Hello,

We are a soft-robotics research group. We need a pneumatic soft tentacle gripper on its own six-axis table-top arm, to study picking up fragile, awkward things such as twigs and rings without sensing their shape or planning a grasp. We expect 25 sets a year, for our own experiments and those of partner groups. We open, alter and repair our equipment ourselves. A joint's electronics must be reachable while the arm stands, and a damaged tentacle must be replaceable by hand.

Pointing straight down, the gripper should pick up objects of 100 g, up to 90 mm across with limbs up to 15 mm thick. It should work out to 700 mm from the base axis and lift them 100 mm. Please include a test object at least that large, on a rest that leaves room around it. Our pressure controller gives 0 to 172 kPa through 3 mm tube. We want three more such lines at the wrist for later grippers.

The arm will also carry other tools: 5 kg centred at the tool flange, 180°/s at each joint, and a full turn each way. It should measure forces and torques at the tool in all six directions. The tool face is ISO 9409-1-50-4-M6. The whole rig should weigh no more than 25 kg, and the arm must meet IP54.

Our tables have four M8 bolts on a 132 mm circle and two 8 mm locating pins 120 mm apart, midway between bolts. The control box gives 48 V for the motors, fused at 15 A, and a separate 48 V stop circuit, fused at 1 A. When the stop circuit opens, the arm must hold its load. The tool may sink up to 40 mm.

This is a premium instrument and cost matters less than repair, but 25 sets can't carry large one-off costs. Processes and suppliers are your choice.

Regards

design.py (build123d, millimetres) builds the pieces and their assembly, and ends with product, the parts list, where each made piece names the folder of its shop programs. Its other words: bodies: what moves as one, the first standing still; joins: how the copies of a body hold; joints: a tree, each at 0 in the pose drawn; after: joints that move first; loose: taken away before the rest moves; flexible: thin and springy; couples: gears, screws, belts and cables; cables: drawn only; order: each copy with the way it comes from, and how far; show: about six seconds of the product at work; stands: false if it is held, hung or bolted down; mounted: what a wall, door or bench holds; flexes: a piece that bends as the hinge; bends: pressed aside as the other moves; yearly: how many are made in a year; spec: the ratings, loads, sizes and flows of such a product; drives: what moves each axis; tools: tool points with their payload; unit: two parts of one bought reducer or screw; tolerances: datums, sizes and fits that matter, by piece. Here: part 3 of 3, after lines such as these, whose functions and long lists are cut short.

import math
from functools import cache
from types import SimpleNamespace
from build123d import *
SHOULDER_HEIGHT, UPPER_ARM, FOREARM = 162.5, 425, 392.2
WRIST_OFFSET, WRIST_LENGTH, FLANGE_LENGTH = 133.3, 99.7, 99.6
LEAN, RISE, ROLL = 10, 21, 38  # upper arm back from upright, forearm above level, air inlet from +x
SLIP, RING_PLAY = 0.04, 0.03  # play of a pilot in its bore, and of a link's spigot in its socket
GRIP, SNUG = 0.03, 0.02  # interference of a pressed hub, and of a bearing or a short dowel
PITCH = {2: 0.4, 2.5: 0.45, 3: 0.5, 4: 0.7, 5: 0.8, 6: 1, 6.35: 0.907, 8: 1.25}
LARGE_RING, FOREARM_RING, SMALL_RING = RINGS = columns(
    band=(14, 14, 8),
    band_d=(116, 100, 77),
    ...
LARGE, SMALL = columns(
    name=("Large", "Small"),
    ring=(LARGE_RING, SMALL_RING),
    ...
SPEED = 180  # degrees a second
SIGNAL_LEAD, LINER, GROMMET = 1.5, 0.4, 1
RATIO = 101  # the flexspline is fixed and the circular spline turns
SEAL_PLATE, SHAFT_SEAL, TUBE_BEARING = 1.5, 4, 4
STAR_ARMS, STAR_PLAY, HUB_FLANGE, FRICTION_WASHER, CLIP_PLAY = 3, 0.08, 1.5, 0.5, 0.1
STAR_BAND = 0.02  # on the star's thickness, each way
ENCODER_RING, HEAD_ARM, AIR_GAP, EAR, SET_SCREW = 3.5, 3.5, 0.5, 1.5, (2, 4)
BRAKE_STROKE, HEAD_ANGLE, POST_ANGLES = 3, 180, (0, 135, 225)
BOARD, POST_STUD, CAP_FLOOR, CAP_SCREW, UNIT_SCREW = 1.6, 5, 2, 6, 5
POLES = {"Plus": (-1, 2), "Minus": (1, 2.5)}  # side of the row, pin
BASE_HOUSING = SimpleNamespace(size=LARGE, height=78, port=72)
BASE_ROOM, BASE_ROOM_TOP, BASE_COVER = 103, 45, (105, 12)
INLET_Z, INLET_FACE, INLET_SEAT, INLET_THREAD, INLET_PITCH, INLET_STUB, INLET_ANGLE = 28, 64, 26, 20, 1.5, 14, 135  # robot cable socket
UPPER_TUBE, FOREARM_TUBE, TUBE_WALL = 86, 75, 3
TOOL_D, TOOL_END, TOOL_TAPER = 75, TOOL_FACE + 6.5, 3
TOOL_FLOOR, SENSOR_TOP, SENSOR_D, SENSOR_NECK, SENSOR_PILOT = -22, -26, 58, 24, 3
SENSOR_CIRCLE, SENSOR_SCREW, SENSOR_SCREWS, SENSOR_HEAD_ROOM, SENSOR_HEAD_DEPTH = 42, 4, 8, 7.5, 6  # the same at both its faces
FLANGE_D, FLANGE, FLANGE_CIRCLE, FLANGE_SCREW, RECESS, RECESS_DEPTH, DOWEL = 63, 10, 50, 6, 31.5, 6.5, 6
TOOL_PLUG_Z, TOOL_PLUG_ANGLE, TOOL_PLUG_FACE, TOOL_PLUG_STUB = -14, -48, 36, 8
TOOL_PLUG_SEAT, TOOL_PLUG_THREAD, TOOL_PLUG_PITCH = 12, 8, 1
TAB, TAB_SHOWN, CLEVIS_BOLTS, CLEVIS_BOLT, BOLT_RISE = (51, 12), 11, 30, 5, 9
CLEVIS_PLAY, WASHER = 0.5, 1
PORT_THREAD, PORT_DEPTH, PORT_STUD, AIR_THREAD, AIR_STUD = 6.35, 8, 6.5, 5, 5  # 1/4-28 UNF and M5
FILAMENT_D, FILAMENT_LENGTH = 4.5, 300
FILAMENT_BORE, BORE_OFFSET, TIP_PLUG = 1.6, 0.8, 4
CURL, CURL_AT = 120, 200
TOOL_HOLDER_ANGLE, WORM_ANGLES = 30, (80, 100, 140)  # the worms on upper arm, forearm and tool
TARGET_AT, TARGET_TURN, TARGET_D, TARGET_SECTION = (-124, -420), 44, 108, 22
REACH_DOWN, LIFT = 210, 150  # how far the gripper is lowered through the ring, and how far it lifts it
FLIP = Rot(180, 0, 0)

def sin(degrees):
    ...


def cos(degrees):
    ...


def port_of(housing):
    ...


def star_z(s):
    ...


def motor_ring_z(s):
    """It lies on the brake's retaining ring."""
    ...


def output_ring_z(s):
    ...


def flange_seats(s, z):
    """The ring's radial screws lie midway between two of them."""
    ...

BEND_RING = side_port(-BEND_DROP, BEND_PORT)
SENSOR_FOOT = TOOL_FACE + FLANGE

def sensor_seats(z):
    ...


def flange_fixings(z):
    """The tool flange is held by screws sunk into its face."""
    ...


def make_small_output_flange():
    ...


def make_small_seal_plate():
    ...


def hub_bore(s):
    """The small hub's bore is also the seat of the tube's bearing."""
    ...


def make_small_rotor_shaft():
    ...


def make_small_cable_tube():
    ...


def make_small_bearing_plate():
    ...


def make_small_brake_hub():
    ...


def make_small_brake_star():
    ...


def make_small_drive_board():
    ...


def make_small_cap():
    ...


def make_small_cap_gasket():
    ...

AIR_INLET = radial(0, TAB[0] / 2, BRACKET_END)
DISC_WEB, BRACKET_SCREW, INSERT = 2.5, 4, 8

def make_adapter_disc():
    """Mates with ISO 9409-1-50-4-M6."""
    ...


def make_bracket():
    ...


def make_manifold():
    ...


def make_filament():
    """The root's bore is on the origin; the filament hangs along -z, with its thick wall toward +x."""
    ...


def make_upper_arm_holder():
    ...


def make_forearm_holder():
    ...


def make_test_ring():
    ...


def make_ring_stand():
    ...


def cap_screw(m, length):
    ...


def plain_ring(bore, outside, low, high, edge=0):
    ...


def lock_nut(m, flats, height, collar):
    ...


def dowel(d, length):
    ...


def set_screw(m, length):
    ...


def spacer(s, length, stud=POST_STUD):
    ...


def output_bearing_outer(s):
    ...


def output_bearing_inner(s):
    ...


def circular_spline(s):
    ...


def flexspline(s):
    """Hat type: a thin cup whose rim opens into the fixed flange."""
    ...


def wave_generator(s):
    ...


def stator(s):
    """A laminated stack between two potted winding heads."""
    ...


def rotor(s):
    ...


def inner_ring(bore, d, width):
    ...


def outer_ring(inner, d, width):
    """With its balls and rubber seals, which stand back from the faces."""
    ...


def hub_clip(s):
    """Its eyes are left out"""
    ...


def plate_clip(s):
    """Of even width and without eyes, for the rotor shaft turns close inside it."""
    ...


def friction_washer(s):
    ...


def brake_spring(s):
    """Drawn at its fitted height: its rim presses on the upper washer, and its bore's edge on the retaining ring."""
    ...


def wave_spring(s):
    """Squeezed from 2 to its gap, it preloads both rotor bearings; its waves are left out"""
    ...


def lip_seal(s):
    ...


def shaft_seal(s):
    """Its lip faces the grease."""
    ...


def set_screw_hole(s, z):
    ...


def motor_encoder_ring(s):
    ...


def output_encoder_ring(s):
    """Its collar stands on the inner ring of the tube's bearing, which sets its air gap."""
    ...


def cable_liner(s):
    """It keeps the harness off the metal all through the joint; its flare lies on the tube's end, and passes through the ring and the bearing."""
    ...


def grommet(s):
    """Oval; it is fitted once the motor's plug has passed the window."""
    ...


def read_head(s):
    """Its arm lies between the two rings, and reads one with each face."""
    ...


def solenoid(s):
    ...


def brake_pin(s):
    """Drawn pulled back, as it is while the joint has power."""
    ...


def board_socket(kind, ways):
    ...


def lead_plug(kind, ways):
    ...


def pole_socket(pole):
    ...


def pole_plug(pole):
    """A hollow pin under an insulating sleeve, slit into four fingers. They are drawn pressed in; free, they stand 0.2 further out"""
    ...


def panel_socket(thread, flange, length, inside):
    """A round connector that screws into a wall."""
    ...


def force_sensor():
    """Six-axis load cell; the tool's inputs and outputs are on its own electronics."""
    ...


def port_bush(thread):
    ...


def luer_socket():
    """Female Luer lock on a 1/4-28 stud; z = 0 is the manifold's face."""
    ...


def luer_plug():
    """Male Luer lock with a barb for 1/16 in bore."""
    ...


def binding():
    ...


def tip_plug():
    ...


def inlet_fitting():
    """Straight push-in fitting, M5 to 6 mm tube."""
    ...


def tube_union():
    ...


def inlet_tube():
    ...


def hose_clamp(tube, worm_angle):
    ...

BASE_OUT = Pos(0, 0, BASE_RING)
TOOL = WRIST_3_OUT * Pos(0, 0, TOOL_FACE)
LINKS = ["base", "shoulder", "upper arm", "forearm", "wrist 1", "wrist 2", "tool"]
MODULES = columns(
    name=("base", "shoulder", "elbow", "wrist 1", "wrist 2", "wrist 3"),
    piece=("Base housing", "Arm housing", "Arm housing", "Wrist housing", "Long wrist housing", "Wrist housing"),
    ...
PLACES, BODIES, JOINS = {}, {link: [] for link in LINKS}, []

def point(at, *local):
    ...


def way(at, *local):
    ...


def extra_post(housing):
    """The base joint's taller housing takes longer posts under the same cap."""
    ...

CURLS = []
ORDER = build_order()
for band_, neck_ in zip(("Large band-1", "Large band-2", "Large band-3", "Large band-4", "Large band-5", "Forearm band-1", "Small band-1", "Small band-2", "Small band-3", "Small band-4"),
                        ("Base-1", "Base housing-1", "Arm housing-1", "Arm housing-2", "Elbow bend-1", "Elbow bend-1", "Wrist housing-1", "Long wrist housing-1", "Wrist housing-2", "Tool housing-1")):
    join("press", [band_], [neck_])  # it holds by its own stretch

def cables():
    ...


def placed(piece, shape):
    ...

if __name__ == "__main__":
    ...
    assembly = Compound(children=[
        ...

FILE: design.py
        *placed("Large shaft seal", shaft_seal(LARGE)),  # Large shaft seal
        *placed("Large wave spring", wave_spring(LARGE)),  # Large wave spring
        *placed("Large lip seal", lip_seal(LARGE)),  # Large lip seal
        *placed("Large brake solenoid", solenoid(LARGE)),  # Large brake solenoid
        *placed("Large brake pin", brake_pin(LARGE)),  # Large brake pin
        *placed("Large motor encoder ring", motor_encoder_ring(LARGE)),  # Large motor encoder ring
        *placed("Large output encoder ring", output_encoder_ring(LARGE)),  # Large output encoder ring
        *placed("Large read head", read_head(LARGE)),  # Large read head
        *placed("Large cable liner", cable_liner(LARGE)),  # Large cable liner
        *placed("Large grommet", grommet(LARGE)),  # Large grommet
        *placed("Large board post", spacer(LARGE, LARGE.post, LARGE.post_stud)),  # Large board post
        *placed("Large cap post", spacer(LARGE, LARGE.cap_post)),  # Large cap post
        *placed("Large gear screw", cap_screw(LARGE.gear_screw, LARGE.gear_screw_length)),  # Large gear screw
        *placed("Large flange screw", cap_screw(LARGE.gear_screw, LARGE.flange_screw_length)),  # Large flange screw
        *placed("Large plate screw", cap_screw(LARGE.plate_screw, LARGE.plate_screw_length)),  # Large plate screw
        *placed("Large unit screw", cap_screw(LARGE.unit_screw, UNIT_SCREW)),  # Large unit screw
        *placed("Large cap screw", cap_screw(LARGE.plate_screw, CAP_SCREW)),  # Large cap screw
        *placed("Small cap", make_small_cap()),  # Small cap
        *placed("Small cap gasket", make_small_cap_gasket()),  # Small cap gasket
        *placed("Small output flange", make_small_output_flange()),  # Small output flange
        *placed("Small rotor shaft", make_small_rotor_shaft()),  # Small rotor shaft
        *placed("Small cable tube", make_small_cable_tube()),  # Small cable tube
        *placed("Small bearing plate", make_small_bearing_plate()),  # Small bearing plate
        *placed("Small seal plate", make_small_seal_plate()),  # Small seal plate
        *placed("Small brake hub", make_small_brake_hub()),  # Small brake hub
        *placed("Small brake star", make_small_brake_star()),  # Small brake star
        *placed("Small drive board", make_small_drive_board()),  # Small drive board
        *placed("Small output bearing outer ring", output_bearing_outer(SMALL)),  # Small output bearing outer ring
        *placed("Small output bearing inner ring", output_bearing_inner(SMALL)),  # Small output bearing inner ring
        *placed("Small circular spline", circular_spline(SMALL)),  # Small circular spline
        *placed("Small flexspline", flexspline(SMALL)),  # Small flexspline
        *placed("Small wave generator", wave_generator(SMALL)),  # Small wave generator
        *placed("Small stator", stator(SMALL)),  # Small stator
        *placed("Small rotor", rotor(SMALL)),  # Small rotor
        *placed("Small bearing outer ring", outer_ring(SMALL.inner_ring, SMALL.bearing_d, SMALL.bearing_width)),  # Small bearing outer ring
        *placed("Small bearing inner ring", inner_ring(SMALL.bearing_bore, SMALL.inner_ring, SMALL.bearing_width)),  # Small bearing inner ring
        *placed("Small tube bearing outer ring", outer_ring(SMALL.tube_inner_ring, SMALL.tube_bearing_d, TUBE_BEARING)),  # Small tube bearing outer ring
        *placed("Small tube bearing inner ring", inner_ring(SMALL.tube_d, SMALL.tube_inner_ring, TUBE_BEARING)),  # Small tube bearing inner ring
        *placed("Small plate clip", plate_clip(SMALL)),  # Small plate clip
        *placed("Small hub clip", hub_clip(SMALL)),  # Small hub clip
        *placed("Small friction washer", friction_washer(SMALL)),  # Small friction washer
        *placed("Small brake spring", brake_spring(SMALL)),  # Small brake spring
        *placed("Small shaft seal", shaft_seal(SMALL)),  # Small shaft seal
        *placed("Small wave spring", wave_spring(SMALL)),  # Small wave spring
        *placed("Small lip seal", lip_seal(SMALL)),  # Small lip seal
        *placed("Small brake solenoid", solenoid(SMALL)),  # Small brake solenoid
        *placed("Small brake pin", brake_pin(SMALL)),  # Small brake pin
        *placed("Small motor encoder ring", motor_encoder_ring(SMALL)),  # Small motor encoder ring
        *placed("Small output encoder ring", output_encoder_ring(SMALL)),  # Small output encoder ring
        *placed("Small read head", read_head(SMALL)),  # Small read head
        *placed("Small cable liner", cable_liner(SMALL)),  # Small cable liner
        *placed("Small grommet", grommet(SMALL)),  # Small grommet
        *placed("Small board post", spacer(SMALL, SMALL.post, SMALL.post_stud)),  # Small board post
        *placed("Small cap post", spacer(SMALL, SMALL.cap_post)),  # Small cap post
        *placed("Small gear screw", cap_screw(SMALL.gear_screw, SMALL.gear_screw_length)),  # Small gear screw
        *placed("Small flange screw", cap_screw(SMALL.gear_screw, SMALL.flange_screw_length)),  # Small flange screw
        *placed("Small plate screw", cap_screw(SMALL.plate_screw, SMALL.plate_screw_length)),  # Small plate screw
        *placed("Small unit screw", cap_screw(SMALL.unit_screw, UNIT_SCREW)),  # Small unit screw
        *placed("Small cap screw", cap_screw(SMALL.plate_screw, CAP_SCREW)),  # Small cap screw
        *placed("Base cap post", spacer(LARGE, LARGE.cap_post + extra_post(BASE_HOUSING))),  # Base cap post
        *placed("Encoder set screw", set_screw(*SET_SCREW)),  # Encoder set screw
        *placed("Socket VH6", board_socket("VH", 6)),  # Socket VH6
        *placed("Plug VH6", lead_plug("VH", 6)),  # Plug VH6
        *placed("Socket ZH3", board_socket("ZH", 3)),  # Socket ZH3
        *placed("Plug ZH3", lead_plug("ZH", 3)),  # Plug ZH3
        *placed("Plug ZH8", lead_plug("ZH", 8)),  # Plug ZH8
        *placed("Plus socket", pole_socket("Plus")),  # Plus socket
        *placed("Plus plug", pole_plug("Plus")),  # Plus plug
        *placed("Minus socket", pole_socket("Minus")),  # Minus socket
        *placed("Minus plug", pole_plug("Minus")),  # Minus plug
        *placed("Socket XH3", board_socket("XH", 3)),  # Socket XH3
        *placed("Plug XH3", lead_plug("XH", 3)),  # Plug XH3
        *placed("Socket PH6", board_socket("PH", 6)),  # Socket PH6
        *placed("Plug PH6", lead_plug("PH", 6)),  # Plug PH6
        *placed("Socket PH2", board_socket("PH", 2)),  # Socket PH2
        *placed("Plug PH2", lead_plug("PH", 2)),  # Plug PH2
        *placed("Force sensor", force_sensor()),  # Force sensor
        *placed("Sensor screw", cap_screw(SENSOR_SCREW, 10)),  # Sensor screw
        *placed("Tool socket", panel_socket(TOOL_PLUG_THREAD, TOOL_PLUG_SEAT - 1, 5, TOOL_PLUG_STUB)),  # Tool socket
        *placed("Adapter disc", make_adapter_disc()),  # Adapter disc
        *placed("Bracket", make_bracket()),  # Bracket
        *placed("Manifold", make_manifold()),  # Manifold
        *placed("Filament", make_filament()),  # Filament
        *placed("Dowel", dowel(DOWEL, 12)),  # Dowel
        *placed("Disc screw", cap_screw(FLANGE_SCREW, 10)),  # Disc screw
        *placed("Insert", plain_ring(BRACKET_SCREW, BRACKET_SCREW + 1, -INSERT, 0)),  # Insert
        *placed("Bracket screw", cap_screw(BRACKET_SCREW, 12)),  # Bracket screw
        *placed("Clevis bolt", cap_screw(CLEVIS_BOLT, 35)),  # Clevis bolt
        *placed("Clevis washer", plain_ring(5.3, 10, 0, WASHER)),  # Clevis washer
        *placed("Clevis nut", lock_nut(CLEVIS_BOLT, 8, 4.7, 1.5)),  # Clevis nut
        *placed("Port bush", port_bush(PORT_THREAD)),  # Port bush
        *placed("Inlet bush", port_bush(AIR_THREAD)),  # Inlet bush
        *placed("Luer socket", luer_socket()),  # Luer socket
        *placed("Luer plug", luer_plug()),  # Luer plug
        *placed("Binding", binding()),  # Binding
        *placed("Tip plug", tip_plug()),  # Tip plug
        *placed("Inlet fitting", inlet_fitting()),  # Inlet fitting
        *placed("Inlet tube", inlet_tube()),  # Inlet tube
        *placed("Tube union", tube_union()),  # Tube union
        *placed("Upper arm holder", make_upper_arm_holder()),  # Upper arm holder
        *placed("Forearm holder", make_forearm_holder()),  # Forearm holder
        *placed("Upper arm clamp", hose_clamp(UPPER_TUBE, WORM_ANGLES[0])),  # Upper arm clamp
        *placed("Forearm clamp", hose_clamp(FOREARM_TUBE, WORM_ANGLES[1])),  # Forearm clamp
        *placed("Tool clamp", hose_clamp(TOOL_D, WORM_ANGLES[2])),  # Tool clamp
        *placed("Test ring", make_test_ring()),  # Test ring
        *placed("Ring stand", make_ring_stand()),  # Ring stand
    ])


# ================================================================ the product
GREY, BLUE, BRIGHT, BLACK, RED = "#8b8a8d paint", "#b6cbe9 paint", "aluminium", "#2c2d33 plastic", "#cf6670 rubber"
CAST, BAR = "aluminium A356", "aluminium 6061-T6"


def made(names, material, finish, **more):
    return {name: {"folder": name.lower().replace(" ", "_"), "material": material, "finish": finish, **more} for name in names}


def bought(what, material, finish, grams=None, threads=None):
    return {"bought": what, "material": material, "finish": finish, **({"grams": grams} if grams else {}), **({"threads": threads} if threads else {})}


def thread(at, d, length, male=False, pitch=None):
    return {"male": male, "d": d, "pitch": pitch or PITCH[d], "from": point(at), "to": point(at, 0, 0, -length)}


def post(s, length, stud=POST_STUD):
    return bought(f"hexagon spacer M{s.plate_screw} x {length}, male-female, male thread {stud} long", "brass C360", "nickel",
                  threads=[thread(Location(), s.plate_screw, stud, True), thread(Pos(0, 0, length), s.plate_screw, POST_STUD + 2)])


def module_pieces(s, motor, gear_grams, motor_grams):
    gear = f"strain wave gear unit with crossed roller bearing {s.gear}, one-piece wave generator bored {s.wave_bore} H6"
    brake, encoder = f"brake solenoid 48 V 2 W with sprung pin ({s.pin_force[0]} N out, {s.pin_force[1]} N in), {s.solenoid[0]} long", f"magnetic encoder ring {s.encoder_d}"
    steady, (sheet, free, fitted, newtons) = f"sealed thin ball bearing {s.tube_bearing}, {s.tube_d} x {s.tube_bearing_d} x {TUBE_BEARING}", s.brake_spring
    tapped = [thread(p, s.gear_screw, s.spline_top - s.gear_face - 1) for p in flange_seats(s, s.gear_face)]
    table = {
        "output bearing outer ring": bought(gear, "bearing steel 100Cr6", "steel", gear_grams[0]),
        "output bearing inner ring": bought(gear, "bearing steel 100Cr6", "steel", gear_grams[1]),
        "circular spline": bought(gear, "ductile iron", "blackened steel", gear_grams[2], tapped),
        "flexspline": bought(gear, "alloy steel 42CrMo4", "steel", gear_grams[3]),
        "wave generator": bought(gear, "bearing steel 100Cr6", "steel", gear_grams[4]),
        "stator": bought(motor, "copper", "copper", motor_grams[0]),
        "rotor": bought(motor, "steel C45", "nickel", motor_grams[1]),
        "bearing outer ring": {"bought": f"BEARING {s.bearing}"},  # with rubber seals (2RS), so that no grease gets into the hollow shaft
        "bearing inner ring": {"bought": f"BEARING {s.bearing}"},
        "tube bearing outer ring": bought(steady, "bearing steel 100Cr6", "steel"),
        "tube bearing inner ring": bought(steady, "bearing steel 100Cr6", "steel"),
        "plate clip": {**bought(f"retaining ring for a bore, of even width without eyes, {s.bearing_d} x {s.clip}", "spring steel", "blackened steel"), "flexible": True},
        "hub clip": {**bought(f"retaining ring DIN 471, {s.star_bore} x {s.clip}", "spring steel", "blackened steel"), "flexible": True},
        "friction washer": bought(f"friction washer {s.star_bore} x {s.star_hub} x {FRICTION_WASHER}", "phosphor bronze", "bronze"),
        "brake spring": bought(f"disc spring washer {s.star_bore} x {s.star_hub} x {sheet}, free height {free}, {newtons} N at {fitted}", "spring steel", "blackened steel"),
        "shaft seal": bought(f"rotary lip seal {s.shaft_seal_bore} x {s.shaft_seal_d} x {SHAFT_SEAL}", "rubber NBR", "black rubber"),
        "wave spring": bought(f"wave spring washer for bearing {s.bearing}, free height 2", "spring steel", "blackened steel"),
        "lip seal": bought(f"rotary lip seal {s.collar} x {s.seal_d}", "rubber NBR", "black rubber"),
        "brake solenoid": bought(brake, "mild steel S235", "zinc steel"),
        "brake pin": bought(brake, "steel C45", "steel"),
        "motor encoder ring": bought(f"{encoder}, bore {s.star_bore}", "stainless steel 430", "blackened steel",
                                     threads=[thread(set_screw_hole(s, motor_ring_z(s)), SET_SCREW[0], (s.encoder_d - s.star_bore) / 2)]),
        "output encoder ring": bought(f"{encoder}, absolute, bore {s.tube_d}", "stainless steel 430", "blackened steel",
                                      threads=[thread(set_screw_hole(s, output_ring_z(s)), SET_SCREW[0], (s.encoder_d - s.tube_d) / 2)]),
        "read head": bought(f"two-sided encoder read head 3.3 V for {s.encoder_d} rings", "PBT-GF30", "green plastic"),
        "cable liner": bought(f"flared liner bush {s.tube_bore} x {LINER}", "PA6", "white plastic"),
        "grommet": bought(f"slit oval cable grommet {s.window[0]} x {s.window[1]}", "rubber NBR", "black rubber"),
        "board post": post(s, s.post, s.post_stud),
        "cap post": post(s, s.cap_post),
        "gear screw": {"bought": f"ISO4762 M{s.gear_screw}x{s.gear_screw_length}"},
        "flange screw": {"bought": f"ISO4762 M{s.gear_screw}x{s.flange_screw_length}"},
        "plate screw": {"bought": f"ISO4762 M{s.plate_screw}x{s.plate_screw_length}"},
        "unit screw": {"bought": f"ISO4762 M{s.unit_screw}x{UNIT_SCREW}"},
        "cap screw": bought(f"sealing socket cap screw M{s.plate_screw} x {CAP_SCREW}, with an O-ring sunk under its head", "stainless steel 304", "stainless steel",
                            threads=[thread(Location(), s.plate_screw, CAP_SCREW, True)]),
    }
    return {
        **{f"{s.name} {name}": entry for name, entry in table.items()},
        **made([f"{s.name} {name}" for name in ("output flange", "bearing plate", "seal plate", "cable tube")], BAR, BRIGHT),
        **made([f"{s.name} rotor shaft", f"{s.name} brake hub"], "steel C45", "steel"),
        **made([f"{s.name} brake star"], "structural steel S355", "steel"),
        **made([f"{s.name} drive board"], "FR4", "green plastic"),
        **made([f"{s.name} cap"], "PA12", BLUE),
        **made([f"{s.name} cap gasket"], "foam", "grey rubber"),
        **{f"{half} {kind}{ways}": bought(f"JST {kind} {half.lower()}, {ways} ways, keyed", "PA6", "white plastic") for kind, ways, _, _ in s.sockets.values() for half in ("Socket", "Plug")},
    }

def close_fits():
    """The rings' sockets and spigots, which their screws must draw together, the pressed seats that carry the motor's and the brake's torque, and the brake stars' thickness."""
    fits = [("Base", BASE_OUT, LARGE_RING.socket, "JS6"), ("Tool housing", Location(), SMALL_RING.socket, "JS6"),
            ("Elbow bend", Location(), LARGE_RING.socket, "JS6"), ("Elbow bend", BEND_RING, FOREARM_RING.socket, "JS6")]
    for piece, housing in {m.piece: m.housing for m in MODULES}.items():
        fits.append((piece, port_of(housing), housing.size.ring.socket, "JS6"))
    for piece, ring in zip(("Upper arm end", "Forearm flare", "Forearm end"), RINGS):
        fits.append((piece, Location(), ring.socket - RING_PLAY, "js6"))
    for s in (LARGE, SMALL):
        hub, wave = Pos(0, 0, star_z(s)), Pos(0, 0, s.gear_foot)
        fits += [(f"{s.name} output flange", Location(), s.ring.socket - RING_PLAY, "js6"), (f"{s.name} brake hub", hub, hub_bore(s), "JS6"),
                 (f"{s.name} rotor shaft", hub, s.bearing_bore + SNUG / 2, "js5"), (f"{s.name} rotor shaft", wave, s.wave_bore + GRIP, "js5")]
    table = {}
    for piece, at, d, size in fits:
        table.setdefault(piece, {"features": []})["features"].append({"at": point(at), "d": round(d, 2), "size": size})
    for s in (LARGE, SMALL):
        track = (s.star_bore + s.star_hub) / 4
        table[f"{s.name} brake star"] = {"datums": [[track, 0, 0]], "features": [{"at": [track, 0, s.star], "place": STAR_BAND}]}
    return table


def arm_joints(m):
    """A joint, its motor's rotor on the same axis, the brake's star that slips on it, and the brake's pin, which the solenoid holds back and its spring drives in."""
    inner, outer = sorted((m.link, m.out_link), key=LINKS.index)
    axis = {"type": "hinge", "at": point(m.at), "axis": way(m.at)}
    return [{"name": m.name, "on": inner, "moves": outer, "range": [-360 - m.angle, 360 - m.angle], **axis},
            {"name": f"{m.name} rotor", "on": m.link, "moves": f"{m.name} rotor", **axis},
            {"name": f"{m.name} brake slip", "on": f"{m.name} rotor", "moves": f"{m.name} brake star", "holds_by": m.clutch, **axis},
            *[{"name": b.name, "type": "slide", "on": m.link, "moves": f"{b.name} pin", "at": point(b.pin_at), "axis": way(b.pin_at),
               "range": [0, BRAKE_STROKE], "holds_by": b.by} for b in m.brakes]]


def upright(base, shoulder, elbow):
    return {name: round(angle, 1) for name, angle in (("base", base), ("shoulder", shoulder), ("elbow", elbow), ("wrist 1", shoulder + elbow))}


def over_ring(down):
    ahead = math.sqrt(math.hypot(*TARGET_AT) ** 2 - WRIST_OFFSET ** 2)
    base = math.degrees(math.atan2(WRIST_OFFSET, ahead) - math.atan2(-TARGET_AT[0], -TARGET_AT[1]))
    out, up = ahead - WRIST_LENGTH, UPPER_ARM * cos(LEAN) + FOREARM * sin(RISE) - down
    span, slope = math.hypot(out, up), math.degrees(math.atan2(up, out))
    above, below = (math.degrees(math.acos((a * a + span * span - b * b) / (2 * a * span))) for a, b in ((UPPER_ARM, FOREARM), (FOREARM, UPPER_ARM)))
    shoulder = slope + above - 90 - LEAN
    return {**upright(base, shoulder, slope - below - RISE - shoulder), "wrist 3": round(TARGET_TURN - ROLL - base, 1)}


def plumb(start, end, carrying=False):
    heights = [start + (end - start) * k / 4 for k in (1, 2, 3, 4)]
    return [{"move": {**over_ring(down), **({"carry": REACH_DOWN - down} if carrying else {})}, "seconds": 0.18, "steady": True} for down in heights]


def curled(angle):
    """One valve works all twelve."""
    return {c.name: angle for c in CURLS}


product = {
    "name": "Pneumatic entanglement gripper on a six-axis arm",
    "yearly": 25,  # a research rig, built to order
    "pieces": {
        **made(["Base housing", "Arm housing", "Wrist housing", "Long wrist housing", "Elbow bend"], CAST, GREY),
        **made(["Base", "Upper arm end", "Upper arm tube", "Forearm flare", "Forearm tube", "Forearm end", "Tool housing", "Tool flange"], BAR, BRIGHT),
        **made(["Large band", "Forearm band", "Small band"], "rubber NBR", "#35353c rubber"),
        # At 3030 rpm the large winding gives 41 V and drops 3.8 at its peak; the small one gives 38 V and drops 7.2.
        **module_pieces(LARGE, "frameless brushless motor 94 mm, 48 V, 3000 rpm, 0.13 N m/A, 0.25 ohm, 1.6 N m at 12.3 A, 15 A peak", (520, 290, 230, 110, 160), (470, 170)),
        **module_pieces(SMALL, "frameless brushless motor 50 mm, 48 V, 3000 rpm, 0.12 N m/A, 2.4 ohm, 0.27 N m at 2.3 A, 3 A peak", (165, 80, 65, 40, 45), (135, 40)),
        "Base cap post": post(LARGE, LARGE.cap_post + extra_post(BASE_HOUSING)),
        **{f"Ring screw M{ring.screw}": {"bought": f"ISO10642 M{ring.screw}x{ring.screw_length}"} for ring in RINGS},
        **{f"Ring dowel {ring.pin}": {"bought": f"ISO2338 {ring.pin}x{2 * ring.pin}"} for ring in RINGS},
        "Encoder set screw": {"bought": f"ISO4026 M{SET_SCREW[0]}x{SET_SCREW[1]}"},
        **{f"{pole} {half}": bought(f"gold-plated round contact {pin} mm, 20 A, {half}", "brass C360", "brass") for pole, (_, pin) in POLES.items() for half in ("socket", "plug")},
        "Plug ZH8": bought("JST ZH plug, 8 ways, keyed", "PA6", "white plastic"),
        "Base cover": bought(f"rubber-covered end cap {BASE_COVER[0]} x {BASE_COVER[1]}", "rubber NBR", "black rubber"),
        "Base socket": bought("panel socket M20 with O-ring, 48 V 20 A, stop line and bus", "brass C360", "nickel", 45, [thread(Location(), INLET_THREAD, INLET_STUB, True, INLET_PITCH)]),
        "Tool socket": bought("panel socket M8 with O-ring, 8 ways", "brass C360", "nickel", 4, [thread(Location(), TOOL_PLUG_THREAD, TOOL_PLUG_STUB, True, TOOL_PLUG_PITCH)]),
        "Force sensor": bought("six-axis force and torque sensor with tool electronics, 48 V", "aluminium 7075-T6", BRIGHT, 110,
                               [thread(p, SENSOR_SCREW, 8) for p in sensor_seats(SENSOR_TOP) + flange_fixings(SENSOR_FOOT)]),
        "Sensor screw": {"bought": "ISO4762 M4x10"},
        **made(["Adapter disc"], BAR, "black anodised aluminium"),
        **made(["Bracket"], "PA12", "#eceae6 plastic"),
        **made(["Manifold"], "resin", "#c4bcbc plastic"),
        **made(["Filament"], "silicone", RED),  # 28 Shore A, 700% at break
        "Dowel": {"bought": "ISO2338 6x12"},
        "Disc screw": {"bought": "ISO4762 M6x10"},
        "Insert": {"bought": "INSERT M4x8"},
        "Bracket screw": {"bought": "ISO4762 M4x12"},
        "Clevis bolt": {"bought": "ISO4762 M5x35"},
        "Clevis washer": {"bought": "ISO7089 M5"},
        "Clevis nut": {"bought": "ISO7040 M5"},
        **{name: bought(f"threaded bush {size} for bonding", "brass C360", "brass", threads=[thread(Location(), d, PORT_DEPTH)])
           for name, size, d in (("Port bush", "1/4-28", PORT_THREAD), ("Inlet bush", "M5", AIR_THREAD))},
        "Luer socket": bought("female Luer lock, 1/4-28 stud with thread sealant", "brass C360", "nickel", threads=[thread(FLIP, PORT_THREAD, PORT_STUD, True)]),
        "Luer plug": bought("male Luer lock with 1/16 in barb", "PA6", "white plastic"),
        "Binding": bought("cotton twine", "fabric", "#efe6d8 plastic"),
        "Tip plug": bought("silicone adhesive, cured in the bore", "silicone", RED),
        "Inlet fitting": bought("push-in fitting M5 with thread sealant, for 6 mm tube", "brass C360", "nickel", threads=[thread(Location(), AIR_THREAD, AIR_STUD, True)]),
        "Inlet tube": bought("polyurethane air tube 6 x 4", "TPU", "#e8ecee plastic"),
        "Tube union": bought("push-in reducer, 6 mm to 3 mm tube", "PBT-GF30", BLACK),
        **made(["Upper arm holder", "Forearm holder"], "PA12", BLACK),
        **{name: {**bought(f"worm-drive hose clamp {span}, 12 wide", "stainless steel 304", "stainless steel"), "flexible": True}
           for name, span in (("Upper arm clamp", "80-100"), ("Forearm clamp", "70-90"), ("Tool clamp", "70-90"))},
        **made(["Test ring", "Ring stand"], "PA12", BLACK),
    },
    "bodies": BODIES,
    "joins": JOINS,  # every screw that goes into metal is set with medium thread locker
    "tolerances": close_fits(),  # a ring goes together dry, and its screws are tightened crosswise: M4 to 3 N m, M3 to 1.3
    "joints": [
        # The arm's own ranges. The air line is strapped on for draping from above, with slack for 50 degrees each way at every wrist;
        # the controller's limits are set to suit it
        *[joint for m in MODULES for joint in arm_joints(m)],
        # Air coils a filament along its whole length, and it falls straight again when vented
        *[{"name": c.name, "type": "hinge", "on": "tool", "moves": c.body, "at": point(c.root, BORE_OFFSET, 0, -CURL_AT), "axis": way(c.root, 0, -1, 0),
           "range": [0, CURL], "flexes": c.by[0]} for c in CURLS],
        {"name": "carry", "type": "slide", "on": "base", "moves": "test ring", "at": point(PLACES["Test ring"][0]), "axis": [0, 0, 1], "range": [0, LIFT], "loose": True,
         "after": {"base": 45}},
    ],
    "couples": [{"follows": f"{m.name} rotor", "drive": m.name, "ratio": -RATIO if m.turns_housing else RATIO, "between": m.mesh, "unit": True} for m in MODULES],
    "drives": [
        *[{"joint": m.name, "by": m.motor, "rated": m.housing.size.rated, "peak": m.housing.size.peak, "speed": SPEED, "brake": True} for m in MODULES],
        # A filament is its own actuator. At 172 kPa its bore swells to twice its size and thrusts with 1.4 N, 0.9 beside the rubber's centre:
        # 1.3 N mm, which bends its 11 N mm2 to a radius of 9. One valve works all twelve.
        *[{"joint": c.name, "by": c.by, "rated": 0.0013, "peak": 0.0013, "speed": CURL / 0.2} for c in CURLS],
    ],
    "tools": [{"on": "Tool flange-1", "at": point(TOOL), "payload_kg": 5}],
    # Rails. Both come from the control box, which holds the mains, their earth and the fuses, through the base socket.
    #     The box's 54 V brake chopper stays on the arm's side of its contactor, and each board has a suppressor diode.
    #     Plus (red) and minus (black) run from board to board on 20 A contacts, 1.5 mm2 to the elbow and 1 mm2 in FEP beyond, and end at the force sensor.
    #   Stop line: 48 V, 0.6 A, fused at 1 A. It alone feeds the brake solenoids, and each board's 12 V, 0.1 A for its gate drivers and
    #     3.3 V, 0.1 A for its controller, transceiver and read head. It runs with the RS-485 pair in the white three-core lead.
    #   The stop button opens the stop line and the contactor: the bridges lose their gate drive and the pins spring in, whatever the motors feed back.
    # Each motor: the three half bridges of its own board, which measures their current both ways by a shunt and an amplifier.
    #   Large: 15 A peak, two black wires of 0.75 mm2 a phase. Small: 3 A peak, one of 0.33 mm2.
    # Each brake solenoid: the board's low-side switch with its diode, 48 V 2 W from the stop line, by a blue pair. A large joint's two are in parallel.
    #   The board measures the motor rail, and opens this switch when the rail falls under 40 V, as when the motor fuse blows.
    # Each read head, for both encoder rings: the board's serial input, by a grey six-core lead.
    # The tool socket: the force sensor's electronics, by a grey lead. The gripper has no electrics.
    # Air, 0 to 172 kPa from the pressure controller, which holds the fill, vent and relief valves: sleeve, green tube, union, 6 mm tube, inlet, manifold, twelve filaments.
    "cables": cables(),
    "order": ORDER,
    "bends": [[c.by[0], "Test ring-1"] for c in CURLS],
    "show": [
        {"move": over_ring(0), "seconds": 0.4},
        *plumb(0, REACH_DOWN),
        {"move": curled(CURL), "seconds": 0.5},
        *plumb(REACH_DOWN, REACH_DOWN - LIFT, carrying=True),
        {"move": curled(CURL), "seconds": 0.4},
        *plumb(REACH_DOWN - LIFT, REACH_DOWN, carrying=True),
        {"move": curled(0), "seconds": 0.4},
        *plumb(REACH_DOWN, 0),
        {"move": {**upright(45, -25, 30), "wrist 2": -30, "wrist 3": -45, **curled(CURL)}, "seconds": 1},
        {"move": {**upright(0, 0, 0), "wrist 2": 0, "wrist 3": 0, **curled(0)}, "seconds": 1},
    ],
    "stands": False,
    "mounted": ["Base-1", *[f"Ring stand-{k + 1}" for k in range(4)]],  # four M8 hold the base, and tape holds the stands; both belong to the table
    "spec": {
        "grams": 21200,
        "volts": 48, "watts": 200, "ip": 54,
        "mates": [["Base-1", "PCD 132"], ["Tool flange-1", "PCD 50"]],
        "flows": [{"of": "air", "bar": 1.72, "in": point(TOOL * AIR_INLET, 0, 0, 2), "out": point(c.root, 0, 0, TIP_PLUG + 1 - FILAMENT_LENGTH), "bore": 1} for c in CURLS],
    },
}
